Hello,

We lease filling machines to small essential-oil brands. Each one goes to four or five customers a year and is run by people with an hour's training. We need a floor-standing gantry filler that doses six small bottles at a time in a tray, and would take 200 a year.

The bottles reach up to 100 mm above the surface that carries the tray and stand 35 to 50 mm apart. Doses run from 1 to 15 mL, each in one go. A 10 mL dose may take 2 seconds, and 5 mL must be within 1% on every head. The oils go up to 60 mPa s, flash above 60 °C and come in 5-litre pots. We stock 14-gauge needles with Luer locks to ISO 80369-7.

A full tray weighs 10 kg. The needles must reach over an area 300 mm wide and 250 mm deep, lift 80 mm, and get to the next row, 50 mm on, in half a second. Some customers hang tools of up to 5 kg beside the needles.

The machine is rolled through 800 mm doorways. It must weigh under 120 kg and stand, with its pot, within 800 x 1000 mm and under 1.9 m high. A push of 150 N at 1.4 m must not tip it in use. It gets a 230 V socket and at most 700 W.

Oil will be spilt, and must not reach drives or electrics. A blocked needle must not burst anything. If the power fails or the emergency stop is hit, nothing may drop on a hand. Parts that wear in the oil should be changed on site in 15 minutes a head.

Our aim is a build cost of 4,500 euros. I understand that your shop and its suppliers cover mouldings, castings, extrusions, printing, machining, sheet metal, welding and coating, besides catalogue drives and controls.

Regards,
Leasing operations

# The design

Positions are from the cabinet's front (y, rearward) and the floor (z).

**1. Move the tray, not the bridge**

The needles need three motions over the tray. A bridge that travels over a still tray would carry its web (1.5 kg), two rails (1.1 kg) and about 10.8 kg of loaded head, before posts and motor. It would also need guiding at both ends, and the hoses would follow it. The tray with its table is only about 10.7 kg on one narrow drive. So the table runs in Y under a fixed bridge that carries X and Z.

The needle row stands at y = 207 and the table's middle travels from 60 to 361, so rows up to 147 mm either side of the middle can be reached. X travels 350 mm and Z 100 mm.

**2. One syringe for each bottle**

One pump with six valves would give no separate trim. Timed flow under pressure would change with each oil's viscosity. Six motor-driven syringes give a volume that can be trimmed head by head.

- A 25 mm plunger has 491 mm². Its 43 mm stroke gives 21.1 mL.
- At 15 mm/s it delivers 7.4 mL/s, so 10 mL takes 1.4 s.
- The screw's lead is 2 mm, so one full step of 1/200 turn is 4.9 µL.

At 60 mPa s, the 4 mm hose costs 0.7 bar a metre over about 1.2 m, the needle and its lock about 1.1 bar and the valves and fittings 0.5 bar. That makes some 2.4 bar, or 118 N on the plunger. With 0.6 N m at speed and a screw efficiency of 0.25, the motor gives 0.6 × 2π / 0.002 × 0.25 = 470 N.

Plunger and barrel are 316 stainless. An FKM O-ring seals, and a PTFE ring keeps steel off steel.

**3. Pumps above the bridge**

Six pump motors alone weigh 4.1 kg, which is too much to add to a head that must carry 5 kg of tools. Pumps in the cabinet would put leaks beside the electrics. On a rack above the bridge they stand still, and their hoses drop to the needles. The price is a 1.4 m suction lift, about 0.12 bar, and a high centre of mass.

**4. A row that changes its pitch**

The holders are 30 mm wide and clamp anywhere on a 305 mm bar. They can stand 30 mm apart, touching, or up to (305 − 30) / 5 = 55 mm. A bar with fixed holes would need a spare for each tray. The needle tips stand 26 to 126 mm above the table.

**5. Belts across, a screw upward**

Fifty millimetres in half a second needs a peak of 200 mm/s. A screw of 10 mm lead would turn at 1,200 rpm, where a stepper has little torque left. A 20-tooth pulley moves the belt 60 mm a turn and needs 200 rpm.

A 1.2 N m motor still gives about 60 N at 500 mm/s. On 10.7 kg that is 5.6 m/s², so a row takes 2 × √(0.05 / 5.6) = 0.2 s. Each belt span is set to 40 N, which leaves 10 N in the slack side at 60 N.

The cost aim decides the motors: all nine axes use steppers without encoders, not servos.

X runs on two 15 mm rails, 56 mm apart, with four blocks. Five kilograms at the needles, 151 mm ahead of the rails, makes 7.4 N m, or 66 N a block. The 12 × 92 mm aluminium web twists about 0.9 mrad under that load at mid-span, which moves the tips about 0.3 mm.

**6. A head that cannot fall**

Slide and payload weigh 67 N, and a ball screw runs back under load. A spring-applied brake of 0.5 N m on the screw holds 0.5 × 2π / 0.01 = 314 N. The emergency stop opens the contactor that feeds the motors and the brake, so the brake closes.

**7. Oil lands on the deck**

The table's legs pass 2 mm outside a raised cover over the Y drive. The cover's long sides reach 2.5 mm past a 10 mm kerb, which is welded round the opening in the deck. Laid straight against the end blocks, the cover's two ends would stop 0.5 mm short of the kerb's outside, and oil could creep in there. Pads of 5 mm on the blocks hold them off: the front end reaches y = 4 − 5 − 1.5 = −2.5, which is 4.5 mm past the kerb, and the rear end does the same. In front the oil then runs down the console and round the screen. The recess for the mains switch and the stop begins 15 mm beside the screen, and its level floor can hold oil. The model has no seals yet at the screen, the buttons and both switches. They need them, the recess needs a floor that drains forward, and all of this belongs in the oil test. Hoses stay outside the cabinet, and the pot stands behind it.

Behind the cabinet's doors lies 230 V, and magnets alone would let anyone in. So each door also has a key lock, whose cam turns 7.5 mm into a slot in the frame. It sits at the top of the left door and at the foot of the right one, since both are one piece turned over.

**8. Narrow enough to roll, wide enough to stand**

The frame is welded 40 × 40 × 2 mm steel tube, which has no joints to shake loose between customers. The 12 mm base plate is 6061. In steel it would weigh about 19 kg more and take the estimated 102 kg past the limit.

The centre of mass is estimated at y = 296. With rear feet under the legs at y = 470, a push at 1.4 m would tip the machine at 1,000 × 0.174 / 1.4 = 124 N. Outriggers put these feet at y = 570. The front feet at y = 20 are then just as near to tipping, at about 195 N.

The castors hang 6 mm off the floor until the feet are wound up.

**Making**

At 200 machines a year, moulds and casting dies would not suit the cost aim or later changes.

- Frame and posts: sawn tube, welded, drilled and slotted in jigs so that weld distortion does not move the holes, then powder coated.
- Hood, covers, doors and panels: laser-cut 1.2 to 2 mm sheet, bent where needed, with relief at the corners where flanges meet.
- Drive, head, rack and pump plates: milled 6061, mostly in two set-ups; the tool plate, nozzle row, rack and pumps are anodised. The base plate is laser-cut before it is milled. Dowels align rails and plates.
- Plungers, barrels and nozzles: turned 316.
- Table: milled phenolic laminate. Hose guide: milled acetal.
- Bought: motors, rails, belts, ball screw, brake, valves, hoses, supplies, screen, switches and locks.

**Assembly and service**

1. Weld and coat the frame; fit feet, castors and the loaded electrical plate.
2. Fit the base plate with its Y drive, then hood, carriage, cover and table.
3. Build the bridge on the bench and lower it on two 8 mm dowels. One foot takes its dowel in a round hole and the other in a slot, which squares X to Y.
4. Fit the X carriage, Z unit, nozzle row and cable chain.
5. Mount the rack and six finished pumps. Fixed cables climb inside the posts; the Z cables run in the chain.
6. Lay the hoses, close the panels, test earth and stop, then prime and trim each head.

For a new seal, two plate screws and two cover screws come out, and the barrel draws off rearward.

**Check against the brief**

The model that follows still lacks the changes named in section 7 and under the weak spots; all of them hold up its release.

- Six bottles at 35 to 50 mm: met, 30 to 55 mm. Bottles of 100 mm: met, with 26 mm to spare.
- Doses of 1 to 15 mL: met, up to 21.1 mL. 10 mL in 2 s: met by calculation, 1.4 s.
- 5 mL within 1%: to be tested; the tolerance is ten full steps. Flow at 60 mPa s: to be tested.
- Luer needles: met, each nozzle has a male lock to ISO 80369-7 that takes the 14-gauge needle's hub.
- Reach and lift: met, 350 × 301 × 100 mm. Next row: met by calculation, 0.2 s.
- 10 kg tray and 5 kg of tools: met by calculation for the drives. Stiffness, with one block on each Y and Z rail, is to be tested.
- Doorway: met, 688 mm over the feet. Floor space: met, 688 × 880 mm with the pot. Height: met, about 1.69 m over the hoses.
- Mass: the 102 kg estimate leaves 18 kg for the guard, the handles and the relief valves; to be weighed with them. Tipping: met on the estimate, 195 N.
- Power: (8.4 + 12 + 0.3) A × 24 V + 50 W is 547 W, or about 640 W at an assumed 85% efficiency. It stays within 700 W down to 79%, which the supplies' data sheets have to confirm.
- Nothing drops: holding is met, 314 N against 67 N. How far the slide sinks before the brake closes is to be tested.
- Spilt oil: not shown; to be tested once the screen, the buttons and both console switches have their seals and the recess drains. The 15-minute change: to be tested.
- Blocked needle: missed without the relief valves, to be tested with them. A pump should stall near 900 N, or 18 bar; the hoses are rated for 27 bar, the drip valves and Luer locks for 25.
- Cost: not costed. Steppers and tool-free processes serve it, but parts and labour must be priced against the 4,500 euros before release.
- An hour's training: not shown; the screen's menus have to be written and tried on new operators.

Weak spots, open until the changes and checks named are done:

- There is no relief valve, and a lost step goes unnoticed until homing. Each pump needs a relief valve back to its suction hose: at a screw efficiency of 0.33 the stall would already reach 25 bar. Its setting has to be worked out. The controller must also compare each pump's step count with its home sensor at every refill, and stop if steps are missing.
- The work area is open to hands. It needs a guard whose switch opens the contactor, at the price of homing after each tray. With the table at y = 60, a tray 250 mm deep reaches 65 mm out over the console, so the screen must move out from under the guard.
- Seal life depends on the customer's oil, so we must ask the buyer which oils are used and soak the FKM seals in them. Motors and switches are ordinary ones, so oils that flash below 60 °C must stay out.
- On castors the machine tips more easily, at about 110 N on the pump shelf with the front wheels trailing back. It must be pushed low, and a warning alone won't ensure that: the frame needs low handles, and the front castors must move forward.

design.py (build123d, millimetres) builds the pieces and their assembly, and ends with product, the parts list, where each made piece names the folder of its shop programs. Its other words: bodies: what moves as one, the first standing still; joins: how the copies of a body hold; joints: a tree, each at 0 in the pose drawn; stops: copies that meet at the end of a range; loops: pins that close a linkage; couples: gears, screws, belts and cables; cables: drawn only; order: each copy with the way it comes from, and how far; show: about six seconds of the product at work; beside: lies by the product; carries: the load of its use; yearly: how many are made in a year; spec: the ratings, loads, sizes and flows of such a product; drives: what moves each axis; tools: tool points with their payload. Part 1 of 5:

FILE: design.py
"""Six-head oil filling gantry: a Y table under a fixed bridge with X and Z, fed by six syringe pumps on a rack."""
import math

from build123d import *


UP, DOWN, LEFT, RIGHT, FRONT, BACK = (0, 0, 1), (0, 0, -1), (-1, 0, 0), (1, 0, 0), (0, -1, 0), (0, 1, 0)
SIDES = (-1, 1)
STANDING = (Align.CENTER, Align.CENTER, Align.MIN)

# Metric screws, by thread size
PITCH = {3: 0.5, 4: 0.7, 5: 0.8, 6: 1, 8: 1.25, 10: 1.5, 12: 1.75}
CORE = {3: 2.5, 4: 3.3, 5: 4.2, 6: 5, 8: 6.8, 10: 8.5, 12: 10.2}
CLEARANCE = {3: 3.4, 4: 4.5, 5: 5.5, 6: 6.6, 8: 9, 10: 11, 12: 13.5}
COUNTERBORE = {3: 6.5, 4: 8, 5: 10, 6: 11}
CAP_HEAD = {3: 5.5, 4: 7, 5: 8.5, 6: 10, 8: 13}
CAP_KEY = {3: 2.5, 4: 3, 5: 4, 6: 5, 8: 6}
SMALL_KEY = {3: 2, 4: 2.5, 5: 3}
RIVET_NUT = {4: (6.1, 8.5, 4), 5: (7.1, 9.8, 4.3)}  # hole, length as set, start of the thread
CLINCH_NUT = {3: (4.2, 6.3, 1.5), 4: (5.4, 7.9, 2)}  # hole, diameter, height
WELD_NUT = {10: (17, 8), 12: (19, 10)}  # DIN 929: across flats, height
WELD_COLLAR = {10: (12.5, 1.15), 12: (14.8, 1.4)}  # DIN 929: the hole for its centring collar, and the collar's height
LEAD_IN = 0.5
PIPE_D, PIPE_PITCH, PIPE_CORE = 9.728, 0.907, 8.8  # G1/8

# Dowels (ISO 2338). Each is pressed into one piece; the other slips over it or is pushed against its side.
TIGHT, FREE = -0.02, 0.02  # reamers under and over the dowel's size
DOWEL_D, DOWEL_DEEP, RAIL_PIN_L, PLATE_PIN_L, BEAM_PIN_L = 3, 7, 10, 12, 20
POST_PIN_D, POST_PIN_L = 8, 20

# Cabinet frame
WIDTH = 650
DEPTH = 490
TUBE, TUBE_WALL, TUBE_R = 40, 2, 4
FRAME_LOW = 94
DECK = 680
SKIN = 1.5  # hood and covers
PLATE = 12  # base plate and beam web
FRAME_TOP = DECK - SKIN - PLATE
LEG_X = (WIDTH - TUBE) / 2
LEG_FRONT, LEG_REAR = TUBE / 2, DEPTH - TUBE / 2
OPENING = WIDTH - 2 * TUBE
SIDE_SPAN = DEPTH - 2 * TUBE
SILL = FRAME_LOW + TUBE
HEADER_LOW = 535
TOP_RAILS = (140, LEG_REAR)
BASE_BOLT_X = 200
PANEL_SCREW_Z = (180, 520)
REAR_SCREW_Z = PANEL_SCREW_Z + (610,)
FLOOR_SCREW_X, FLOOR_SCREW_Y = 200, 31
CORNER_W, CORNER_D, CORNER_T = 85, 135, 6
CASTOR_SEAT, CASTOR_H, CASTOR_TRAIL = (-30, 98), 82, 24  # the seat is measured from the leg
REAR_FOOT_SEAT, REAR_CASTOR_SEAT = (-20, 100), (-115, 75)  # behind the frame, since the pumps stand high and far back
REAR_CORNER = [(20, -45), (20, 20), (0, 120), (-40, 120), (-135, 95), (-135, -15), (-20, -45)]
WHEEL_D, WHEEL_W = 65, 25
FOOT_D = 78

# Doors and panels
PANEL = 1.2
PANEL_LOW, PANEL_INSET = 104, 10
SIDE_PANEL_TOP, REAR_PANEL_TOP = 540, 638
DOOR_W, DOOR_D, DOOR_GAP = 282, 20, 2.5
DOOR_H = HEADER_LOW - SILL - 2 * DOOR_GAP
DOOR_Z = (HEADER_LOW + SILL) / 2
DOOR_SWING = 138
PIVOT_X, PIVOT_Y = 261, 10
PIVOT_EDGE = 22  # pivot to the door's hinged edge
BUSH_D, BUSH_H, BUSH_FLANGE, PIVOT_SCREW = 8, 5.5, 2, 4
PULL_X, PULL_W, PULL_H, PULL_BAR = 49, 40, 100, 10
PULL_CUT = (34, 92)
CATCH_X, CATCH_SLOTS, CATCH_SLOT_Y, CATCH_FOOT = 29, 35, 7.4, 3
KEY_AT, KEY_D, KEY_FLATS, KEY_DEEP = (161, 177), 19, 16, 21  # a door's lock, measured from the pivot and the door's middle
CAM_L, CAM_W, CAM_T, CAM_SLOT = 31, 12, 2.5, (46, 4)
FAN_AT, FAN_SCREWS = (150, 583), 71.5  # 80 mm fan
INLET_AT, INLET_CUT = (240, 585), (47.5, 27.5)  # IEC 60320 C14 module, well aside of the oil lines
PANEL_EARTH_AT, FRAME_EARTH_X, CONSOLE_EARTH_AT = (240, 552), 250, (250, -143)

# Hood and console
HOOD_PLAY = 2  # round the welded frame
HOOD_W, HOOD_REAR = WIDTH + 2 * HOOD_PLAY, DEPTH + HOOD_PLAY + SKIN
CONSOLE_OUT, CONSOLE_DROP, CONSOLE_LOW = 155, 65, 542
SKIRT_LOW, CONSOLE_LIP = 640, 20
TRAY_SIDE, TRAY_RIM, TRAY_SCREW_Y, TRAY_SCREW_Z = 19, 10, (-110, -30), 11  # the console's floor
SLOPE = math.degrees(math.atan2(CONSOLE_DROP, CONSOLE_OUT))
SCREEN_DOWN = 81.5  # along the slope
SCREEN_BEZEL, SCREEN_GLASS, SCREEN_CUT = (200, 142), (152, 86), (192, 132)
SCREEN_CLAMP_Y = 40
BUTTON_X, BUTTON_DOWN, BUTTON_HOLE = (-260, -174, 297), 87, 19.2
WELL_X, WELL_W, WELL_REAR, WELL_FRONT, WELL_FLOOR = 192, 156, -47, -124.5, 626
ROCKER_AT, ROCKER_CUT = (146, -76), (28.5, 22)
STOP_AT, STOP_HOLE = (213, -94), 16.2
KERB_W, KERB_H, KERB_PLAY = 102, 10, 0.5  # keeps spilt oil out of the Y drive

# 57 mm stepper (NEMA 23 flange)
MOTOR_SIDE, MOTOR_L, MOTOR_HOLES, MOTOR_FLANGE, MOTOR_PILOT = 56.4, 56, 47.14, 5, 38.1
SHAFT_D, SHAFT_L, SHAFT_FLAT = 8, 21, 3.5
MOTOR_POCKET, MOTOR_SINK = 58, 6  # brings the shaft of a belt motor up into its pulley

# 15 mm miniature profile rail
RAIL_W, RAIL_H, RAIL_PITCH, RAIL_SINK = 15, 10, 40, 4.5
BLOCK_W, BLOCK_H, BLOCK_GAP, BLOCK_ACROSS = 32, 16, 4, 25
SHORT_BLOCK, LONG_BLOCK = (42, 20), (59, 25)  # length, hole pitch along the rail
RAIL_PIN_V = (RAIL_W + DOWEL_D) / 2  # from a rail's middle to the two dowels that it lies against

# Belt drive of X and Y (HTD 3M). u runs along the axis, v across it, w out of the plate.
BELT_PITCH, BELT_W, PULLEY_TEETH = 3, 15, 20
PITCH_R = BELT_PITCH * PULLEY_TEETH / (2 * math.pi)
BELT_BACK, BELT_LAND = PITCH_R + 0.8, PITCH_R - 0.38
TOOTH_AT, TOOTH_R = PITCH_R - 0.66, 0.87
WHEEL_LOW, WHEEL_H, WHEEL_RIM, WHEEL_RIM_T = -0.5, 18.7, 23, 1.2
STUD_PRESS, STUD_JOURNAL = 8.54, 4.99  # the idler slips on by hand
TENSIONER_L, TENSIONER_W, TENSIONER_T, TENSIONER_SCREW, TAKE_UP = 28, 56, 8, 21, 8
CARRIAGE_T, GROOVE_W, GROOVE_D = 10, 26, 5
BELT_CLAMP_L, BELT_CLAMP_H, BELT_CLAMP_TEETH = 22, 19, 7
BELT_SLIT, BELT_SLIT_Y, BELT_SLIT_DEEP = 1.1, -9.76, 14.5  # grips the belt's back of 1.2
BELT_CLAMP_SCREWS = [(-6.5, -2), (6.5, -2)]
BUFFER_D, BUFFER_H = 10, 10
SENSOR_L, SENSOR_GAP, SENSOR_THREAD = 27, 1, (0.5, 4.5)  # M5 x 0.5: pitch and core

# Y axis
Y_AT, Y_RANGE = 66, (-6, 295)
Y_MOTOR, Y_IDLER = 393, 30
Y_RAIL_V, Y_RAIL_MID, Y_RAIL_L, Y_RAIL_HOLES = 34, 210, 388, 10
Y_RAIL_SCREWS, Y_RAIL_PINS = (-180, -100, -20, 60, 140, 180), (-140, 140)
Y_SENSOR = (43, 46)  # sees the steel body of a rail block
Y_ENDS = (9, 412)
Y_END_W, Y_END_T, Y_END_H, Y_END_SCREW, Y_BUFFER_X = 94, 10, 29.5, 35, 22
Y_COVER_W, Y_COVER_H, Y_COVER_SCREW_X, Y_COVER_SCREW_Z = 110, 33, 36, 23.5
Y_PAD, Y_PAD_W, Y_PAD_LOW = 5, 14, 19  # hold the cover's ends off, so that they drip outside the kerb
Y_CARRIAGE_L, Y_CARRIAGE_W = 70, 132
TABLE_LEG_T, TABLE_LEG_H, TABLE_LEG_FOOT, TABLE_LEG_HEAD = 9, 21.5, 28, 18
TABLE_LEG_V = (Y_CARRIAGE_W - TABLE_LEG_T) / 2
TABLE_W, TABLE_D, TABLE_T = 182, 110, 8
FIXTURE_X, FIXTURE_Y, FIXTURE_PIN = 78, 42, 6  # holes for a tray's two pins and four screws

# Posts and beam
POST_D, POST_WALL, POST_R, POST_Y, POST_END = 100, 3, 5, 390, 8
BRIDGE_TOP = 1121
POST_FRONT = POST_Y - POST_D / 2
POST_BOLTS = [(x, y) for x in (-8.5, 8.5) for y in (-35, 35)]
POST_PIN_Y = 22
POST_WAY, DECK_WAY, BEAM_WAY = 25, 30, 20  # for the cables
LOOM_HOLE_Z, GROMMET_HOLE = 1060, 20
BEAM_Z, BEAM_H = 1073.5, 92
WEB_Y = 368
BEAM_END_T, BEAM_END_FRONT, BEAM_END_REAR = 10, 342, 436.5
WEB_L = OPENING - 2 * BEAM_END_T
BEAM_BOLTS = [(y, z) for y in (-38, 38) for z in (-33.5, 33.5)]  # about the post's middle
WEB_BOLT_V, WEB_PIN_V, WEB_PIN_W, WEB_PIN_DEEP = 36, 16, -3, 6
BEAM_WAY_Y = 405
BEAM_COVER_SCREW_Y = (390, 412)
FASCIA_H, FASCIA_T, FASCIA_SCREW_X, FASCIA_SCREW_Z = 77, 2, 316, (1053, 1106)
PAN_LIP = 12

# X axis
X_AT, X_RANGE = -135, (-40, 310)
X_MOTOR, X_IDLER = 246, -255
X_RAIL_V, X_RAIL_L, X_RAIL_HOLES, X_BLOCK_U = 28, 510, 13, 40
X_RAIL_SCREWS, X_RAIL_PINS = (-200, -120, -40, 40, 120, 200), (-180, 180)
X_BUFFER_V, BUFFER_POST_L, X_SENSOR = 20, 25, (-224, -40)
X_CARRIAGE_L, X_CARRIAGE_W, NECK_W, NECK_TOP, BOSS_H, BOSS_T = 122, 90, 80, 76.5, 27, 6
PAD_V, PAD_H = -32.5, 4
HEAD_BOLTS = [(u, v) for u in (-16, 16) for v in (56.5, 69.5)]
HEAD_PINS = [(u, 62) for u in (-33, 33)]
BLOCK_PINS = [(u, X_RAIL_V + (BLOCK_W + DOWEL_D) / 2) for u in (-33, 33)]  # the carriage hangs on its upper blocks

# Cable chain
LINK_PITCH, LINK_H, LINK_W, CHAIN_R, LINKS, LYING_LINKS = 20, 16, 28, 44, 30, 13
CHAIN_Y, CHAIN_START, CHAIN_END_U = 395, -215, 40
CHAIN_Z = BRIDGE_TOP + LINK_H / 2 + 0.5
CHAIN_SCREWS = (-15, -25)  # behind the end pin
CHAIN_WAY_X = -262
CHAIN_ARM_W, CHAIN_ARM_U, CHAIN_ARM_T, CHAIN_ARM_SCREW = 30, 18, 2, (8, 20)

# Z axis. Its plates are drawn flat: x across, y up, z toward the front.
Z_RANGE = (-5, 95)
Z_BASE_Y, Z_BASE_LOW, Z_BASE_W, Z_BASE_H, Z_BASE_T, Z_BASE_HEEL = 326, 1001, 100, 228.5, 10, 1.5
Z_RAIL_U, Z_RAIL_L, Z_RAIL_MID = 33, 149, 86
Z_RAIL_SCREWS, Z_RAIL_PINS = (-60, -20, 20, 60), (-66, 66)
Z_SHELF_W, Z_SHELF_D, Z_SHELF_T, Z_SHELF_SCREW, Z_MOTOR_SHELF = 62, 74, 10, 16, 161
Z_SHELF_PIN, Z_BUFFER_OUT = 26, 69
BALL_SCREW_OUT, BALL_SCREW_D, BALL_SCREW_LEAD = 42, 12, 10
BALL_NUT_D, BALL_NUT_FLANGE_T = 22, 8
BALL_NUT_SCREWS = [(u, v) for u in (-7.5, 7.5) for v in (-13, 13)]
SADDLE_AT, SADDLE_W, SADDLE_H, SADDLE_T, NOSE_W, NOSE_OUT, NUT_SEAT = 40.5, 98, 45, 8.5, 34, 59, 8
NOSE_SCREWS = [(u, v) for u in (-10, 10) for v in (-15, 15)]
NOSE_PINS = [(0, -18), (0, 18)]
Z_SENSOR, Z_WAY = (-45.5, 144), (-15, 216.5)
BRAKE_D, BRAKE_L, BRAKE_PCD, BRAKE_BORE, BRAKE_FLAT, BRAKE_COLLAR = 46, 28, 40, 6, 2.5, 6
SLIDE_W, SLIDE_T, SLIDE_LOW = 98, 8, 868
TOOL_PLATE_T, TOOL_PLATE_LOW, TOOL_PLATE_H = 6, 823, 185
TOOL_SCREW_U, TOOL_SCREW_Z = 45, (878, 911)
TOOL_ROW_U, TOOL_ROW_Z, TOOL_EDGE_Z = 29, (857, 871, 886, 901, 930, 966), (848, 862, 894, 926)
HOUSING_FRONT, HOUSING_LOW, HOUSING_H, HOUSING_BEVEL = 232.5, 999, 232, 23
HOUSING_W = Z_BASE_W + 2 * SKIN + 0.2
HOUSING_SCREW_Z = (1030, 1110, 1195)
GUIDE_L, GUIDE_H, GUIDE_D, GUIDE_Z, GUIDE_SLOT, GUIDE_GAP, KEEPER_T = 190, 10, 15.5, 1005, 164, 7.5, 4
GUIDE_SCREW_U, GUIDE_SINK, KEEPER_SCREW_U = 20, 3.2, 88.5

# Nozzle row
HEADS = 6
BAR_L, BAR_H, BAR_T, BAR_Z, BAR_SCREW_U = 305, 18, 10, 833, 43
NOZZLE_PITCH, NOZZLE_SHIFT, NOZZLE_OUT = 48, -6, 20
HOLDER_W, HOLDER_WEB, HOLDER_LOW, HOLDER_TOP, HOLDER_SCREW = 30, 8, -14, 18, 10
BRACKET_W, BRACKET_T, BRACKET_LOW, BRACKET_TOP, BRACKET_FOOT, BRACKET_OUT = 28, 4, -34, 12, 8, 21
BRACKET_SCREW, PINCH_X, PINCH_SLIT, PINCH_END = (11, 5), 9.5, 2, -10
NOZZLE_D, NOZZLE_L, NOZZLE_THREAD, NOZZLE_TAPPED, NOZZLE_STUD = 11, 20, 6, 8, 6
DRIP_VALVE_L, LOCK_D, NEEDLE_TIP = 20, 10, -42
LOCK_THREAD, LOCK_CORE, LOCK_LUG_W, LOCK_FLANK = 8, 7, 3.4, -5  # Luer lock of ISO 80369-7

# Hoses: where each rises and crowns over the pumps, the bundle's way down, and each one's place in the guide
HOSE_D, SUCTION_D = 6, 8
HOSE_ARCHES = [((-195, 455, 1605), (-145, 365, 1655)), ((-151, 465, 1610), (-146, 375, 1670)), ((-104, 455, 1620), (-125, 370, 1680)),
               ((-55, 455, 1610), (-112, 365, 1660)), ((5, 455, 1605), (-82, 375, 1645)), ((45, 465, 1570), (-90, 365, 1620))]
HOSE_BUNDLE = [(-125, 285, 1578), (-140, 248, 1492), (-160, 224, 1380), (-167, 221, 1240)]
GUIDE_HOSES = (-76, -68, -34, -10, 11, 58)
SUCTION_BUNDLE = [(-74, 506, 860), (-48, 510, 755), (-28, 514, 660), (-25, 545, 490), (-25, 612, 330)]

# Pump leads: each one's place in its loom, the looms' ways beside the rack, and where the right-hand leads swing to their plugs
LEAD_D, LOOM_D, LEAD_PLACES = 5, 12, [(2.5, -2.5, -2.5), (-2.5, 2.5, -2.5), (-2.5, -2.5, 2.5)]
LEFT_LOOM = [(-282, 482, 1130), (-277, 482, 1233), (-278, 482, 1290), (-284, 482, 1348), (-302, 448, 1378), (-311, 390, 1395), (-292, 335, 1419)]
RIGHT_LOOM = [(288, 482, 1130), (286, 482, 1220), (285, 482, 1275), (276, 482, 1325), (256, 480, 1352), (230, 455, 1372)]
RIGHT_LEADS = [[(195, 420, 1385), (193, 350, 1429), (169, 315, 1458), (132, 300, 1474), (50, 285, 1486), (5, 272, 1482)],
               [(191, 420, 1380), (188, 350, 1425), (165, 320, 1452), (128, 305, 1466), (72, 280, 1480)],
               [(191, 420, 1368), (158, 395, 1368), (146, 330, 1410), (142, 305, 1462), (130, 285, 1480)]]

# Pump rack
RACK_Y = 408
RACK_FOOT_W, RACK_FOOT_D, RACK_FOOT_T = 36, 64, 8
RACK_FOOT_SCREWS = [(x, y) for x in (-11, 11) for y in (-26, 26)]
COLUMN_W, COLUMN_D, COLUMN_H, COLUMN_WEB, COLUMN_SCREW = 28, 40, 188, 8, 10
COLUMN_LOW = BRIDGE_TOP + RACK_FOOT_T
COLUMN_ROW = (1169, 1224, 1279)
RISER_T, RISER_LOW, RISER_TOP = 10, 1156, 1362
SHELF_Y, SHELF_D, SHELF_T, SHELF_TOP = 425, 80, 10, 1357
SHELF_L = 2 * LEG_X - RISER_T
SHELF_SCREW_Y = (403, 421)

# Syringe pump. y runs from the motor's flange toward the valves; z = 0 is the plunger's axis.
PUMP_FIRST, PUMP_PITCH, PUMP_Y, PUMP_W, PUMP_AXIS = -224, 66, 335, 57, 46
PUMP_BASE_T, PUMP_TOP = 10, 29
PUMP_FLOOR = PUMP_BASE_T - PUMP_AXIS
PUMP_FRONT_T, PUMP_END_SCREW, PUMP_END_PIN = 8, 20, 11
PUMP_BOLT_Y = (58, 92)
PUMP_RAIL_L, PUMP_RAIL_SCREWS, PUMP_RAIL_PINS = 92, (-20, 20), (-30, 30)
PUMP_STROKE, PUMP_OVERRUN = 43, 2  # past the overrun the pusher meets the motor plate, with its rail block still free
PUSHER_W, PUSHER_TAIL, PUSHER_NOSE, PUSHER_TOP = 40, 23, 17, 17
PUSHER_AT = PUMP_FRONT_T + PUMP_OVERRUN + PUSHER_TAIL + PUMP_STROKE / 2
LEAD_SCREW_L, LEAD_SCREW_LEAD, LEAD_NUT_D, LEAD_NUT_PCD, LEAD_NUT_FLANGE_T = 70, 2, 10.2, 16, 3.5  # Tr8 x 2
PLUNGER_D, PLUNGER_L, PLUNGER_THREAD, PLUNGER_SPIGOT = 25, 61, 14, 10
BARREL_D, BARREL_L, BARREL_BORE, BARREL_FLANGE, BARREL_FLANGE_T = 34, 72, 25.6, 39, 6
PLUNGER_GAP = 0.5  # the stroke ends this close to the barrel's floor, which is its stop, so that priming drives the air out
BARREL_DEEP = PLUNGER_L - PUMP_OVERRUN - BARREL_FLANGE_T + PLUNGER_GAP
BARREL_PLATE_Y, BARREL_PLATE_T = PUSHER_AT + PUMP_STROKE / 2 + PUSHER_NOSE + PUMP_OVERRUN + BARREL_FLANGE_T, 10
PORT_AT, PORT_FLAT, PORT_LAND, PORT_WAY = 62, 14.5, 9, 5.5
SEAL_GROOVE = (28.3, 2.65)  # for an O-ring 25 x 2
GUIDE_GROOVE, GUIDE_RING_AT, GUIDE_RING_W, GUIDE_RING_T = (28.1, 4.15), 3, 4, 1.52  # a PTFE ring keeps the plunger off the steel
PUMP_COVER_LOW, PUMP_COVER_SCREW, PUMP_SENSOR_Y = -30, 12, 15.5
DRIVER_W, DRIVER_T, DRIVER_TOP = 46, 22, 45
VALVE_L, VALVE_AF, LONG_NIPPLE, SHORT_NIPPLE, FITTING_L = 43, 20, 42, 6, 22

# Electrical plate. x across, y up from the floor, z toward the doors.
GEAR_T, GEAR_LOW, GEAR_TOP = 2, 165, 535
MAIN_SUPPLY_AT, MAIN_SUPPLY, MAIN_SUPPLY_SCREWS = (-160, 245), (225, 124, 41), (150, 50)
LOGIC_SUPPLY_AT, LOGIC_SUPPLY, LOGIC_SUPPLY_SCREWS = (50, 225), (99, 82, 30), (74, 62)
AXIS_DRIVERS, AXIS_DRIVER_SCREW = [(x, 430) for x in (-245, -175, -105)], 56
BOARD_AT, BOARD, BOARD_T, BOARD_HOLES, STANDOFF_H = (70, 450), (160, 100), 1.6, (150, 90), 8
BOARD_PLUGS = {"x drive": (-60, 40), "z drive": (-42, 40), "y drive": (-24, 40), "left pumps": (2, 40), "pump power": (27, 40), "right pumps": (52, 40),
               "power": (-62, -40), "x home": (-44, -40), "z home": (-30, -40), "y home": (-16, -40), "screen": (6.5, -40),
               "buttons": (26, -40), "stop": (47.25, -40), "fan": (62, -40), "brake": (72, 5)}
DIN_AT, DIN_L, DIN_SCREW = (195, 320), 160, 72
BREAKER_X, CONTACTOR_X, FUSE_X, TERMINAL_X = -45, -5, 23, 54
EARTH_AT = (250, 210)

# The oil stands on the floor behind the machine, apart from the electrics
VESSEL_AT, VESSEL_D, VESSEL_H = (-25, 630), 180, 200


# ------------------------------------------------------------------ features that many pieces share

def seats(points, way):
    """Places on a face; each has its z along the way out of the face."""
    return [Plane(point, z_dir=way).location for point in points]


def level(pairs, z):
    """Points of a hole pattern on a level face."""
    return [(x, y, z) for x, y in pairs]


def grid(dx, dy, x=0, y=0):
    """The four corners of a hole pattern about its middle."""
    return [(x + i * dx / 2, y + j * dy / 2) for i in SIDES for j in SIDES]


def drill(points, way, d, depth):
    with Locations(*seats(points, way)):
        Hole(d / 2, depth)


def tap_through(points, way, m, depth):
    drill(points, way, m, depth)


def tap_blind(points, way, m, depth):
    drill(points, way, m, depth)
    drill(points, way, CORE[m], depth + 2 * PITCH[m])


def clear(points, way, m, depth):
    drill(points, way, CLEARANCE[m], depth)


def counterbore(points, way, m, sink, depth):
    with Locations(*seats(points, way)):
        CounterBoreHole(CLEARANCE[m] / 2, COUNTERBORE[m] / 2, sink, depth)


def countersink(points, way, m, depth):
    with Locations(*seats(points, way)):
        CounterSinkHole(CLEARANCE[m] / 2, 1.12 * m + 0.1, depth, 90)


def bore(points, way, d, depth):
    """A seat with a lead-in."""
    with Locations(*seats(points, way)):
        CounterSinkHole(d / 2, d / 2 + LEAD_IN, depth, 90)


def dowel_holes(points, way, fit, depth, d=DOWEL_D):
    bore(points, way, d + fit, depth)


def blind_dowel_holes(points, way, fit, depth):
    """Deeper than the dowel goes in, with the drill's point below."""
    dowel_holes(points, way, fit, depth + 0.5)
    drill(points, way, DOWEL_D - 0.2, depth + 1)


def rivet_holes(points, way, m, wall):
    """Countersunk, so that the rivet nut's head lies flush."""
    bore(points, way, RIVET_NUT[m][0], wall)


def clinch_holes(points, way, m, sheet):
    drill(points, way, CLINCH_NUT[m][0], sheet)


def block(xs, ys, zs, mode=Mode.ADD):
    """A block between two x, two y and two z."""
    with Locations(Pos(*[sum(span) / 2 for span in (xs, ys, zs)])):
        Box(*[abs(high - low) for low, high in (xs, ys, zs)], mode=mode)


def about(size, middle=0):
    return middle - size / 2, middle + size / 2


def folded(corners, t):
    """Section of bent sheet. The corners run anticlockwise along its outside; the inside radius is one thickness."""
    with BuildSketch() as section:
        with BuildLine():
            FilletPolyline(*corners, radius=2 * t)
            offset(amount=t, side=Side.LEFT)
        make_face()
    return section.sketch


def tube_section(w, h, wall, r):
    with BuildSketch() as section:
        RectangleRounded(w, h, r)
        RectangleRounded(w - 2 * wall, h - 2 * wall, r - wall, mode=Mode.SUBTRACT)
    return section.sketch


def turned(points):
    """Half section about z, from radius and height."""
    with BuildSketch(Plane.XZ) as section:
        Polygon(*points, align=None)
    return section.sketch


def hexagon(flats, z=0):
    with BuildSketch(Plane.XY.offset(z)) as section:
        RegularPolygon(flats / 2, 6, major_radius=False)
    return section.sketch


def rod(d, low, high, mode=Mode.ADD):
    """A round length on the z axis."""
    with Locations((0, 0, low)):
        Cylinder(d / 2, high - low, align=STANDING, mode=mode)


# ------------------------------------------------------------------ cabinet

def make_front_leg():
    with BuildPart() as leg:
        extrude(tube_section(TUBE, TUBE, TUBE_WALL, TUBE_R), amount=FRAME_TOP - FRAME_LOW)
        rivet_holes([(TUBE / 2, 0, z - FRAME_LOW) for z in PANEL_SCREW_Z], RIGHT, 4, TUBE_WALL)  # side panel
    return leg.part


def make_rear_leg():
    with BuildPart() as leg:
        add(make_front_leg())
        for side in SIDES:  # rear panel and electrical plate
            rivet_holes([(0, side * TUBE / 2, z - FRAME_LOW) for z in REAR_SCREW_Z], (0, side, 0), 4, TUBE_WALL)
    return leg.part


def frame_rail(length):
    with BuildPart() as rail:
        extrude(Plane.YZ * tube_section(TUBE, TUBE, TUBE_WALL, TUBE_R), amount=length / 2, both=True)
    return rail.part


def lock_slot(x, z):
    """The cam of a door's lock turns into it."""
    with BuildSketch(Plane.XY.offset(z)) as slot:
        with Locations((x, KEY_DEEP + CAM_T / 2 - LEG_FRONT)):
            SlotOverall(*CAM_SLOT)
    return slot.sketch


def make_sill():
    with BuildPart() as rail:
        add(frame_rail(OPENING))
        rivet_holes([(s * PIVOT_X, PIVOT_Y - LEG_FRONT, TUBE / 2) for s in SIDES], UP, PIVOT_SCREW, TUBE_WALL)
        rivet_holes([(s * FLOOR_SCREW_X, FLOOR_SCREW_Y - LEG_FRONT, TUBE / 2) for s in SIDES], UP, 4, TUBE_WALL)
        extrude(lock_slot(PIVOT_X - KEY_AT[0], TUBE / 2), amount=-TUBE_WALL, mode=Mode.SUBTRACT)  # right door
    return rail.part


CATCH_SCREWS = [(s * CATCH_X + k * CATCH_SLOTS / 2, PANEL + CATCH_SLOT_Y) for s in SIDES for k in SIDES]


def make_header():
    with BuildPart() as rail:
        add(frame_rail(OPENING))
        rivet_holes([(s * PIVOT_X, PIVOT_Y - LEG_FRONT, -TUBE / 2) for s in SIDES], DOWN, PIVOT_SCREW, TUBE_WALL)
        rivet_holes([(x, y - LEG_FRONT, -TUBE / 2) for x, y in CATCH_SCREWS], DOWN, 4, TUBE_WALL)
        rivet_holes([(FRAME_EARTH_X, TUBE / 2, 0)], BACK, 5, TUBE_WALL)
        extrude(lock_slot(KEY_AT[0] - PIVOT_X, -TUBE / 2), amount=TUBE_WALL, mode=Mode.SUBTRACT)  # left door
        drill([(s * Y_END_SCREW, Y_ENDS[0] - LEG_FRONT, TUBE / 2) for s in SIDES], UP, 9.5, TUBE)  # lets a driver reach the Y end screws
    return rail.part


def make_top_rail():
    with BuildPart() as rail:
        add(frame_rail(OPENING))
        bolts = [(s * BASE_BOLT_X, 0) for s in SIDES]
        clear(level(bolts, TUBE / 2), UP, 8, TUBE_WALL)
        drill(level(bolts, -TUBE / 2), DOWN, 13.5, TUBE_WALL)  # lets the screw's head in
    return rail.part


def make_lower_side_rail():
    with BuildPart() as rail:
        add(frame_rail(SIDE_SPAN))
        drill([(0, 0, -TUBE / 2)], DOWN, 6.5, TUBE_WALL)  # weld vent and drain
    return rail.part


def make_upper_side_rail():
    post = POST_Y - DEPTH / 2
    bolts = [(post + y, x) for x, y in POST_BOLTS]
    with BuildPart() as rail:
        add(frame_rail(SIDE_SPAN))
        clear(level(bolts, TUBE / 2), UP, 8, TUBE_WALL)
        drill(level(bolts, -TUBE / 2), DOWN, 13.5, TUBE_WALL)  # lets the screw's head in
        drill([(post, 0, TUBE / 2)], UP, POST_WAY, TUBE)
    return rail.part


def weld_nut_holes(foot, castor):
    for seat, m in ((foot, 12), (castor, 10)):
        drill([(*seat, CORNER_T / 2)], UP, WELD_COLLAR[m][0], CORNER_T)


def make_corner_plate():
    """The origin lies under the leg; the plate runs toward -x and +y."""
    with BuildPart() as plate:
        with BuildSketch():
            with Locations(((TUBE - CORNER_W) / 2, (CORNER_D - TUBE) / 2)):
                RectangleRounded(CORNER_W, CORNER_D, TUBE_R)
        extrude(amount=CORNER_T / 2, both=True)
        weld_nut_holes((0, 0), CASTOR_SEAT)
    return plate.part


def make_rear_corner_plate():  # the origin lies under the leg
    with BuildPart() as plate:
        with BuildSketch() as outline:
            Polygon(*REAR_CORNER, align=None)
            fillet(outline.vertices(), 2 * TUBE_R)
        extrude(amount=CORNER_T / 2, both=True)
        weld_nut_holes(REAR_FOOT_SEAT, REAR_CASTOR_SEAT)
    return plate.part


FLOOR_SCREWS = grid(2 * FLOOR_SCREW_X, DEPTH - 2 * FLOOR_SCREW_Y)


def make_cabinet_floor():
    half = OPENING / 2 - 2
    with BuildPart() as floor:
        section = folded([(half, -18), (half, SKIN), (-half, SKIN), (-half, -18)], SKIN)
        extrude(Plane.XZ * section, amount=SIDE_SPAN / 2 - 3, both=True)
        block(about(2 * half - 12), about(DEPTH - 2 * DOOR_D - 10), (0, SKIN))  # rests on the sills
        clear(level(FLOOR_SCREWS, SKIN), UP, 4, SKIN)
    return floor.part


SIDE_PANEL_SCREWS = [(s * (DEPTH - TUBE) / 2, z - PANEL_LOW) for s in SIDES for z in PANEL_SCREW_Z]
REAR_PANEL_SCREWS = [(s * LEG_X, z - PANEL_LOW) for s in SIDES for z in REAR_SCREW_Z]
FAN_SEAT = (-FAN_AT[0], FAN_AT[1] - PANEL_LOW)
INLET_SEAT = (-INLET_AT[0], INLET_AT[1] - PANEL_LOW)
PANEL_EARTH_SEAT = (-PANEL_EARTH_AT[0], PANEL_EARTH_AT[1] - PANEL_LOW)


def make_side_panel():
    with BuildPart() as panel:
        with BuildSketch():
            RectangleRounded(DEPTH - 2 * PANEL_INSET, SIDE_PANEL_TOP - PANEL_LOW, 3, align=(Align.CENTER, Align.MIN))
        extrude(amount=PANEL)
        clear(level(SIDE_PANEL_SCREWS, PANEL), UP, 4, PANEL)
    return panel.part


def make_rear_panel():  # seen from behind
    with BuildPart() as panel:
        with BuildSketch():
            RectangleRounded(WIDTH - 2 * PANEL_INSET, REAR_PANEL_TOP - PANEL_LOW, 3, align=(Align.CENTER, Align.MIN))
            with Locations(INLET_SEAT):
                Rectangle(*INLET_CUT, mode=Mode.SUBTRACT)
            for y in range(-32, 33, 8):  # the fan's grille
                with Locations((FAN_SEAT[0], FAN_SEAT[1] + y)):
                    SlotOverall(2 * round(math.sqrt(38 ** 2 - y ** 2)), 5, mode=Mode.SUBTRACT)
            with Locations((0, 48)):  # air inlets
                with GridLocations(80, 9, 6, 3):
                    SlotOverall(66, 5, mode=Mode.SUBTRACT)
        extrude(amount=PANEL)
        clear(level(REAR_PANEL_SCREWS + grid(FAN_SCREWS, FAN_SCREWS, *FAN_SEAT), PANEL), UP, 4, PANEL)
        clear([(*PANEL_EARTH_SEAT, PANEL)], UP, 5, PANEL)
    return panel.part


PULL_SEAT = (PIVOT_X - PULL_X, -PIVOT_Y, 0)


def make_door():
    """The left door about its pivot; turned over it is the right one."""
    near, far, face, back, top = -PIVOT_EDGE, DOOR_W - PIVOT_EDGE, -PIVOT_Y, DOOR_D - PIVOT_Y, DOOR_H / 2
    relief, catch_room = 3, 55
    with BuildPart() as door:
        extrude(folded([(near, back), (near, face), (far, face), (far, back)], PANEL), amount=top - relief, both=True)
        section = folded([(back, top), (face, top), (face, -top), (back, -top)], PANEL)
        extrude(Plane.YZ.offset(near + relief) * section, amount=DOOR_W - relief - catch_room, dir=RIGHT)
        block((far - catch_room + 1.5, far - relief), (face, face + PANEL), about(DOOR_H))  # the magnet takes hold here
        block(about(PULL_CUT[0], PULL_SEAT[0]), (face, face + PANEL), about(PULL_CUT[1]), Mode.SUBTRACT)
        drill([(0, 0, top)], UP, BUSH_D + 0.3, DOOR_H)
        with BuildSketch(Plane.XZ.offset(-face)):  # two flats keep the lock from turning
            with Locations(KEY_AT):
                Circle(KEY_D / 2 + 0.1)
                Rectangle(KEY_FLATS + 0.2, KEY_D + 2, mode=Mode.INTERSECT)
        extrude(amount=-PANEL, mode=Mode.SUBTRACT)
    return door.part


def make_pivot_bush():
    with BuildPart() as bush:
        r = CLEARANCE[PIVOT_SCREW] / 2
        revolve(turned([(r, 0), (6, 0), (6, BUSH_FLANGE), (BUSH_D / 2, BUSH_FLANGE), (BUSH_D / 2, BUSH_H - LEAD_IN),
                        (BUSH_D / 2 - LEAD_IN, BUSH_H), (r, BUSH_H)]))
    return bush.part


# ------------------------------------------------------------------ hood and console

HOOD_OUTLINE = [(HOOD_REAR, SKIRT_LOW - DECK), (HOOD_REAR, 0), (0, 0), (-CONSOLE_OUT, -CONSOLE_DROP),
                (-CONSOLE_OUT, CONSOLE_LOW - DECK), (CONSOLE_LIP - CONSOLE_OUT, CONSOLE_LOW - DECK)]
CONSOLE = Plane(Rot(SLOPE, 0, 0))
POST_BOLT_PLACES = [(s * LEG_X + x, POST_Y + y) for s in SIDES for x, y in POST_BOLTS]
Y_END_SCREWS = [(s * Y_END_SCREW, y) for y in Y_ENDS for s in SIDES]
POST_PIN_PLACES = [(s * LEG_X, POST_Y - s * POST_PIN_Y) for s in SIDES]
TRAY_SCREWS = [(y, CONSOLE_LOW + TRAY_SCREW_Z - DECK) for y in TRAY_SCREW_Y]


def make_hood():
    """Deck and console in one sheet; the origin is the middle of the deck's front edge."""
    stretch = 1 / math.cos(math.radians(SLOPE))
    with BuildPart() as hood:
        extrude(Plane.YZ * folded(HOOD_OUTLINE, SKIN), amount=HOOD_W / 2, both=True)
        with BuildSketch(CONSOLE):
            with Locations((0, -SCREEN_DOWN)):
                Rectangle(*SCREEN_CUT)
            with Locations(*[(x, -BUTTON_DOWN) for x in BUTTON_X]):
                Circle(BUTTON_HOLE / 2)
            with Locations((WELL_X, round((WELL_REAR + WELL_FRONT) / 2 * stretch - 0.5))):
                RectangleRounded(WELL_W - 2, round((WELL_REAR - WELL_FRONT) * stretch - 2), 2)
        extrude(amount=-SKIN, mode=Mode.SUBTRACT)
        with BuildSketch():  # under the Y cover and the posts
            with Locations((0, sum(Y_ENDS) / 2)):
                RectangleRounded(KERB_W, Y_ENDS[1] - Y_ENDS[0] - Y_END_T - 1, 3)
            with Locations(*[(s * LEG_X, POST_Y) for s in SIDES]):
                Circle(DECK_WAY / 2)
        extrude(amount=-SKIN, mode=Mode.SUBTRACT)
        clear(level(POST_BOLT_PLACES + POST_PIN_PLACES, 0), UP, 8, SKIN)
        clear(level(Y_END_SCREWS, 0), UP, 5, SKIN)
        clear([(*CONSOLE_EARTH_AT, CONSOLE_LOW - DECK)], DOWN, 5, SKIN)
    return hood.part


def make_hood_cheek():
    with BuildPart() as cheek:
        with BuildSketch() as outline:
            Polygon((HOOD_REAR, CONSOLE_LOW - DECK), *HOOD_OUTLINE[1:5], align=None)
            fillet(outline.vertices(), 2 * SKIN)
        extrude(amount=SKIN)
        clear(level(TRAY_SCREWS, SKIN), UP, 4, SKIN)
    return cheek.part


TRAY_NUT_SEATS = {s: [(s * (HOOD_W / 2 - SKIN), y, TRAY_SCREW_Z) for y in TRAY_SCREW_Y] for s in SIDES}


def make_console_floor():  # a tray that comes out downward for service; z = 0 is its underside
    half, front, rear, relief = HOOD_W / 2, CONSOLE_LIP + 0.5 - CONSOLE_OUT, -HOOD_PLAY, 3.5
    with BuildPart() as floor:
        section = folded([(front, TRAY_RIM), (front, 0), (rear, 0), (rear, TRAY_RIM)], SKIN)
        extrude(Plane.YZ * section, amount=half - relief, both=True)
        section = folded([(-half, TRAY_SIDE), (-half, 0), (half, 0), (half, TRAY_SIDE)], SKIN)
        extrude(Plane.XZ.offset(relief - rear) * section, amount=rear - front - 2 * relief, dir=FRONT)
        for side in SIDES:
            clinch_holes(TRAY_NUT_SEATS[side], (-side, 0, 0), 4, SKIN)
    return floor.part


def make_deck_kerb():
    """Two of these are welded oil-tight to the deck round the Y axis; the origin is the middle of the ring that they make."""
    x, y = KERB_W / 2 + SKIN, (Y_ENDS[1] - Y_ENDS[0] + Y_END_T) / 2 + KERB_PLAY + SKIN
    with BuildPart() as kerb:
        extrude(folded([(SKIN - x, -y), (x, -y), (x, y)], SKIN), amount=KERB_H, dir=UP)
    return kerb.part


def make_switch_well():
    """Floor and three walls of the recess for the mains switch and the stop; the origin is the floor's rear edge."""
    reach, rise = WELL_REAR - WELL_FRONT, math.tan(math.radians(SLOPE))
    wall = round(reach * rise, 1)
    half, relief = WELL_W / 2 + SKIN, 3.5
    with BuildPart() as well:
        extrude(Plane.YZ * folded([(-reach, -SKIN), (SKIN, -SKIN), (SKIN, wall)], SKIN), amount=half - relief, both=True)
        section = folded([(half, -reach), (half, SKIN), (-half, SKIN), (-half, -reach)], SKIN)
        extrude(Plane.XY.offset(2 * SKIN - 1) * section, amount=wall - 2 * SKIN + 0.2, dir=UP)
        with BuildSketch(Plane.YZ):  # the side walls follow the slope
            Polygon((-SKIN - 0.5, wall), (-SKIN - 0.5, wall - 0.8), (-reach + 8, wall - (reach - 8) * rise),
                    (-reach + 8, 1), (-reach - 1, 1), (-reach - 1, wall), align=None)
        extrude(amount=half, both=True, mode=Mode.SUBTRACT)
        with BuildSketch():
            with Locations((ROCKER_AT[0] - WELL_X, ROCKER_AT[1] - WELL_REAR)):
                Rectangle(*ROCKER_CUT)
            with Locations((STOP_AT[0] - WELL_X, STOP_AT[1] - WELL_REAR)):
                Circle(STOP_HOLE / 2)
        extrude(amount=-SKIN, mode=Mode.SUBTRACT)
    return well.part


GEAR_SCREWS = [(s * LEG_X, z - GEAR_LOW) for s in SIDES for z in PANEL_SCREW_Z]


def on_gear_plate(pairs):
    return [(x, z - GEAR_LOW) for x, z in pairs]


MAIN_SUPPLY_SEATS = on_gear_plate(grid(*MAIN_SUPPLY_SCREWS, *MAIN_SUPPLY_AT))
LOGIC_SUPPLY_SEATS = on_gear_plate(grid(*LOGIC_SUPPLY_SCREWS, *LOGIC_SUPPLY_AT))
AXIS_DRIVER_SEATS = on_gear_plate([(x, z + s * AXIS_DRIVER_SCREW) for x, z in AXIS_DRIVERS for s in SIDES])
BOARD_SEATS = on_gear_plate(grid(*BOARD_HOLES, *BOARD_AT))
DIN_SEATS = on_gear_plate([(DIN_AT[0] + s * DIN_SCREW, DIN_AT[1]) for s in SIDES])
EARTH_SEAT = on_gear_plate([EARTH_AT])


def make_electrical_plate():
    with BuildPart() as plate:
        with BuildSketch():
            RectangleRounded(WIDTH - 2 * PANEL_INSET, GEAR_TOP - GEAR_LOW, 3, align=(Align.CENTER, Align.MIN))
        extrude(amount=-GEAR_T)
        clear(level(GEAR_SCREWS + MAIN_SUPPLY_SEATS, 0), UP, 4, GEAR_T)
        clear(level(LOGIC_SUPPLY_SEATS, 0), UP, 3, GEAR_T)
        clinch_holes(level(AXIS_DRIVER_SEATS + DIN_SEATS, 0), UP, 4, GEAR_T)
        clear(level(EARTH_SEAT, 0), UP, 5, GEAR_T)
        clinch_holes(level(BOARD_SEATS, 0), UP, 3, GEAR_T)
    return plate.part


def make_controller_board():
    with BuildPart() as board:
        with BuildSketch():
            Rectangle(*BOARD)
            with Locations(*grid(*BOARD_HOLES)):
                Circle(1.6, mode=Mode.SUBTRACT)
        extrude(amount=BOARD_T)
    return board.part


# ------------------------------------------------------------------ belt drive, the same on X and Y

def motor_screws(u=0, v=0):
    return grid(MOTOR_HOLES, MOTOR_HOLES, u, v)


def tensioner_screws(u=0):
    return [(u, s * TENSIONER_SCREW) for s in SIDES]


def rail_screws(middle, v, places):
    return [(middle + u, s * v) for s in SIDES for u in places]


def rail_pins(middle, v, places):
    return rail_screws(middle, v - RAIL_PIN_V, places)


def block_screws(blocks, kind):
    return [point for u, v in blocks for point in grid(kind[1], BLOCK_ACROSS, u, v)]


def belt_drive_seats(motor, idler, sensor, run_out=0):
    """Seats of the motor, the tensioner and the home sensor in a plate whose face is w = 0."""
    extrude(motor_pocket(motor, run_out), amount=MOTOR_SINK, mode=Mode.SUBTRACT)
    bore([(motor, 0, MOTOR_SINK - PLATE)], DOWN, MOTOR_PILOT + 0.1, PLATE)
    tap_through(level(motor_screws(motor), 0), UP, 4, PLATE)
    tap_through(level(tensioner_screws(idler), 0), UP, 5, PLATE)
    extrude(idler_slot(idler), amount=-PLATE, mode=Mode.SUBTRACT)
    tap_through(level([sensor], 0), UP, 5, PLATE)  # M5 x 0.5


def motor_pocket(u, run_out):
    with BuildSketch(Plane.XY.offset(-PLATE)) as pocket:
        with Locations((u + run_out / 2, 0)):
            RectangleRounded(MOTOR_POCKET + run_out, MOTOR_POCKET, 4.5)
    return pocket.sketch


def idler_slot(u):
    with BuildSketch() as slot:
        with Locations((u, 0)):
            SlotCenterToCenter(TAKE_UP, WHEEL_RIM + 2)
    return slot.sketch


def carriage_seats(length, blocks, kind):
    """The belt's groove and the screws of blocks and belt clamp in a carriage whose underside is z = 0."""
    block(about(length), about(GROOVE_W), (0, GROOVE_D), Mode.SUBTRACT)
    counterbore(level(block_screws(blocks, kind), CARRIAGE_T), UP, 3, 3.5, CARRIAGE_T)
    countersink(level(BELT_CLAMP_SCREWS, CARRIAGE_T), UP, 3, CARRIAGE_T)


def make_tensioner():
    with BuildPart() as tensioner:
        with BuildSketch():
            RectangleRounded(TENSIONER_L, TENSIONER_W, 3)
            with Locations(*tensioner_screws()):
                SlotCenterToCenter(TAKE_UP, CLEARANCE[5], mode=Mode.SUBTRACT)
        extrude(amount=-TENSIONER_T)
        bore([(0, 0, 0)], UP, 8.5, TENSIONER_T)
    return tensioner.part


def make_idler_stud():  # z = 0 is the collar's seat on the tensioner
    press, journal = STUD_PRESS / 2, STUD_JOURNAL / 2
    seat = PLATE + WHEEL_LOW
    clip = seat + WHEEL_H
    with BuildPart() as stud:
        revolve(turned([(0, -TENSIONER_T), (press - LEAD_IN, -TENSIONER_T), (press, LEAD_IN - TENSIONER_T), (press, 0), (6, 0),
                        (6, seat - 2), (3.5, seat - 2), (3.5, seat), (journal, seat), (journal, clip), (2, clip),
                        (2, clip + 0.8), (journal, clip + 0.8), (journal, clip + 1.7), (journal - 0.3, clip + 2), (0, clip + 2)]))
    return stud.part


def make_belt_clamp():  # z = 0 is the face against the carriage
    with BuildPart() as clamp:
        with BuildSketch():
            with Locations((0, -4.3)):
                RectangleRounded(BELT_CLAMP_L, 17, 1)
        extrude(amount=-BELT_CLAMP_H)
        with BuildSketch(Plane.XY.offset(-BELT_CLAMP_H)):  # a slit with the belt's teeth
            with Locations((0, BELT_SLIT_Y)):
                Rectangle(BELT_CLAMP_L, BELT_SLIT)
            with Locations((0, -8.9)):
                with GridLocations(BELT_PITCH, 0, BELT_CLAMP_TEETH, 1):
                    Circle(0.85)
        extrude(amount=BELT_SLIT_DEEP, mode=Mode.SUBTRACT)
        tap_blind(level(BELT_CLAMP_SCREWS, 0), UP, 3, 9)
    return clamp.part


# ------------------------------------------------------------------ Y axis

def along_y(pairs):
    """From x and y on the deck to u and v of the Y axis."""
    return [(y, -x) for x, y in pairs]


BASE_BOLTS = [(s * BASE_BOLT_X, y) for y in TOP_RAILS for s in SIDES]
Y_BLOCKS = [(0, s * Y_RAIL_V) for s in SIDES]


def make_base_plate():
    with BuildPart() as plate:
        with BuildSketch():
            with Locations((DEPTH / 2, 0)):
                RectangleRounded(DEPTH - 6, WIDTH - 1, 5)
        extrude(amount=-PLATE)
        belt_drive_seats(Y_MOTOR, Y_IDLER, Y_SENSOR)
        tap_blind(level(rail_screws(Y_RAIL_MID, Y_RAIL_V, Y_RAIL_SCREWS), 0), UP, 3, 8)
        dowel_holes(level(rail_pins(Y_RAIL_MID, Y_RAIL_V, Y_RAIL_PINS), 0), UP, TIGHT, PLATE)
        dowel_holes(level(along_y(POST_PIN_PLACES), 0), UP, TIGHT, PLATE, POST_PIN_D)
        tap_through(level(along_y(BASE_BOLTS), 0), UP, 8, PLATE)
        clear(level(along_y(POST_BOLT_PLACES), 0), UP, 8, PLATE)
        clear(level(along_y(Y_END_SCREWS), 0), UP, 5, PLATE)
        drill(level(along_y([(s * LEG_X, POST_Y) for s in SIDES]), 0), UP, DECK_WAY, PLATE)
    return plate.part


def make_y_carriage():
    with BuildPart() as carriage:
        with BuildSketch():
            RectangleRounded(Y_CARRIAGE_L, Y_CARRIAGE_W, 1)
        extrude(amount=CARRIAGE_T)
        carriage_seats(Y_CARRIAGE_L, Y_BLOCKS, LONG_BLOCK)
        clear(level(grid(2 * TABLE_LEG_FOOT, 2 * TABLE_LEG_V), CARRIAGE_T), UP, 4, CARRIAGE_T)
    return carriage.part


def make_table_leg():
    with BuildPart() as leg:
        with BuildSketch():
            RectangleRounded(Y_CARRIAGE_L, TABLE_LEG_T, 1)
        extrude(amount=TABLE_LEG_H)
        tap_blind([(s * TABLE_LEG_FOOT, 0, 0) for s in SIDES], DOWN, 4, 12)
        tap_blind([(s * TABLE_LEG_HEAD, 0, TABLE_LEG_H) for s in SIDES], UP, 4, 10)
    return leg.part


TABLE_SCREWS = level(grid(2 * TABLE_LEG_V, 2 * TABLE_LEG_HEAD), TABLE_T)


def make_table():
    with BuildPart() as table:
        with BuildSketch():
            RectangleRounded(TABLE_W, TABLE_D, 2)
        extrude(amount=TABLE_T)
        countersink(TABLE_SCREWS, UP, 4, TABLE_T)
        dowel_holes([(s * FIXTURE_X, 0, TABLE_T) for s in SIDES], UP, FREE, TABLE_T, FIXTURE_PIN)
        tap_through(level(grid(2 * FIXTURE_X, 2 * FIXTURE_Y), TABLE_T), UP, 5, TABLE_T)
    return table.part


Y_BUFFER_SEATS = [(s * Y_BUFFER_X, Y_END_T / 2, BLOCK_H + CARRIAGE_T / 2 - SKIN) for s in SIDES]


def make_y_end_block():
    with BuildPart() as end:
        with BuildSketch(Plane.XZ):
            RectangleRounded(Y_END_W, Y_END_H, 1, align=(Align.CENTER, Align.MIN))
        extrude(amount=Y_END_T / 2, both=True)
        for side in SIDES:
            block(about(Y_PAD_W, side * Y_COVER_SCREW_X), (-Y_END_T / 2 - Y_PAD, -Y_END_T / 2), (Y_PAD_LOW, Y_END_H))
        tap_blind([(s * Y_COVER_SCREW_X, -Y_END_T / 2 - Y_PAD, Y_COVER_SCREW_Z) for s in SIDES], FRONT, 4, 10)
        tap_through(Y_BUFFER_SEATS, BACK, 4, Y_END_T)
        tap_blind([(s * Y_END_SCREW, 0, 0) for s in SIDES], DOWN, 5, 13)
    return end.part


Y_COVER_L = Y_ENDS[1] - Y_ENDS[0] + Y_END_T + 2 * (Y_PAD + SKIN)

def make_y_cover():
    """The origin is the middle of its top."""
    x, y, relief = Y_COVER_W / 2, Y_COVER_L / 2, 3.5
    with BuildPart() as cover:
        extrude(Plane.XZ * folded([(x, -7.5), (x, 0), (-x, 0), (-x, -7.5)], SKIN), amount=y - relief, both=True)
        extrude(Plane.YZ * folded([(y, -15), (y, 0), (-y, 0), (-y, -15)], SKIN), amount=x - relief, both=True)
        clear([(s * Y_COVER_SCREW_X, -y, Y_COVER_SCREW_Z - Y_COVER_H) for s in SIDES], FRONT, 4, Y_COVER_L)
    return cover.part


# ------------------------------------------------------------------ bridge and X axis

POST_LOW = DECK + POST_END
POST_L = BRIDGE_TOP - DECK - 2 * POST_END
WEB_PINS = [(WEB_Y - WEB_PIN_W - POST_Y, s * WEB_PIN_V) for s in SIDES]


def make_right_post():
    with BuildPart() as post:
        extrude(tube_section(TUBE, POST_D, POST_WALL, POST_R), amount=POST_L)
        rivet_holes([(FASCIA_SCREW_X - LEG_X, -POST_D / 2, z - POST_LOW) for z in FASCIA_SCREW_Z], FRONT, 4, POST_WALL)
        rivet_holes([(-TUBE / 2, y, BEAM_Z + z - POST_LOW) for y, z in BEAM_BOLTS], LEFT, 5, POST_WALL)
        dowel_holes([(-TUBE / 2, y, BEAM_Z + z - POST_LOW) for y, z in WEB_PINS], LEFT, FREE, POST_WALL)
        drill([(0, POST_D / 2, LOOM_HOLE_Z - POST_LOW)], BACK, GROMMET_HOLE, POST_WALL)
    return post.part


def make_left_post():
    with BuildPart() as post:
        add(mirror(make_right_post(), about=Plane.YZ, mode=Mode.PRIVATE))
        drill([(TUBE / 2, BEAM_WAY_Y - POST_Y, BEAM_Z - POST_LOW)], RIGHT, BEAM_WAY + 2, POST_WALL)
    return post.part


def post_end():
    with BuildPart() as end:
        with BuildSketch():
            RectangleRounded(TUBE, POST_D, POST_R)
        extrude(amount=POST_END)
    return end.part


def make_post_foot():
    """The left post takes the deck's dowel in its hole and the right one in its slot, which squares X to Y."""
    with BuildPart() as foot:
        add(post_end())
        with BuildSketch():
            with Locations((0, -POST_PIN_Y)):
                SlotCenterToCenter(3, POST_PIN_D + 0.1)
        extrude(amount=POST_END, mode=Mode.SUBTRACT)
        dowel_holes([(0, POST_PIN_Y, 0)], DOWN, FREE, POST_END, POST_PIN_D)
        tap_through(level(POST_BOLTS, POST_END), UP, 8, POST_END)
        drill([(0, 0, POST_END)], UP, POST_WAY, POST_END)
    return foot.part


def make_post_cap():
    with BuildPart() as cap:
        add(post_end())
        tap_through([(x, RACK_Y - POST_Y + y, POST_END) for x, y in RACK_FOOT_SCREWS], UP, 5, POST_END)
    return cap.part


def make_beam_web():
    with BuildPart() as web:
        with BuildSketch():
            Rectangle(WEB_L, BEAM_H)
        extrude(amount=-PLATE)
        belt_drive_seats(X_MOTOR, X_IDLER, X_SENSOR, run_out=10)
        tap_blind(level(rail_screws(0, X_RAIL_V, X_RAIL_SCREWS), 0), UP, 3, 8)
        dowel_holes(level(rail_pins(0, X_RAIL_V, X_RAIL_PINS), 0), UP, TIGHT, PLATE)
        for side in SIDES:
            tap_blind([(side * WEB_L / 2, s * WEB_BOLT_V, -PLATE / 2) for s in SIDES], (side, 0, 0), 6, 15)
            blind_dowel_holes([(side * WEB_L / 2, s * WEB_PIN_V, WEB_PIN_W) for s in SIDES], (side, 0, 0), FREE, WEB_PIN_DEEP)
    return web.part
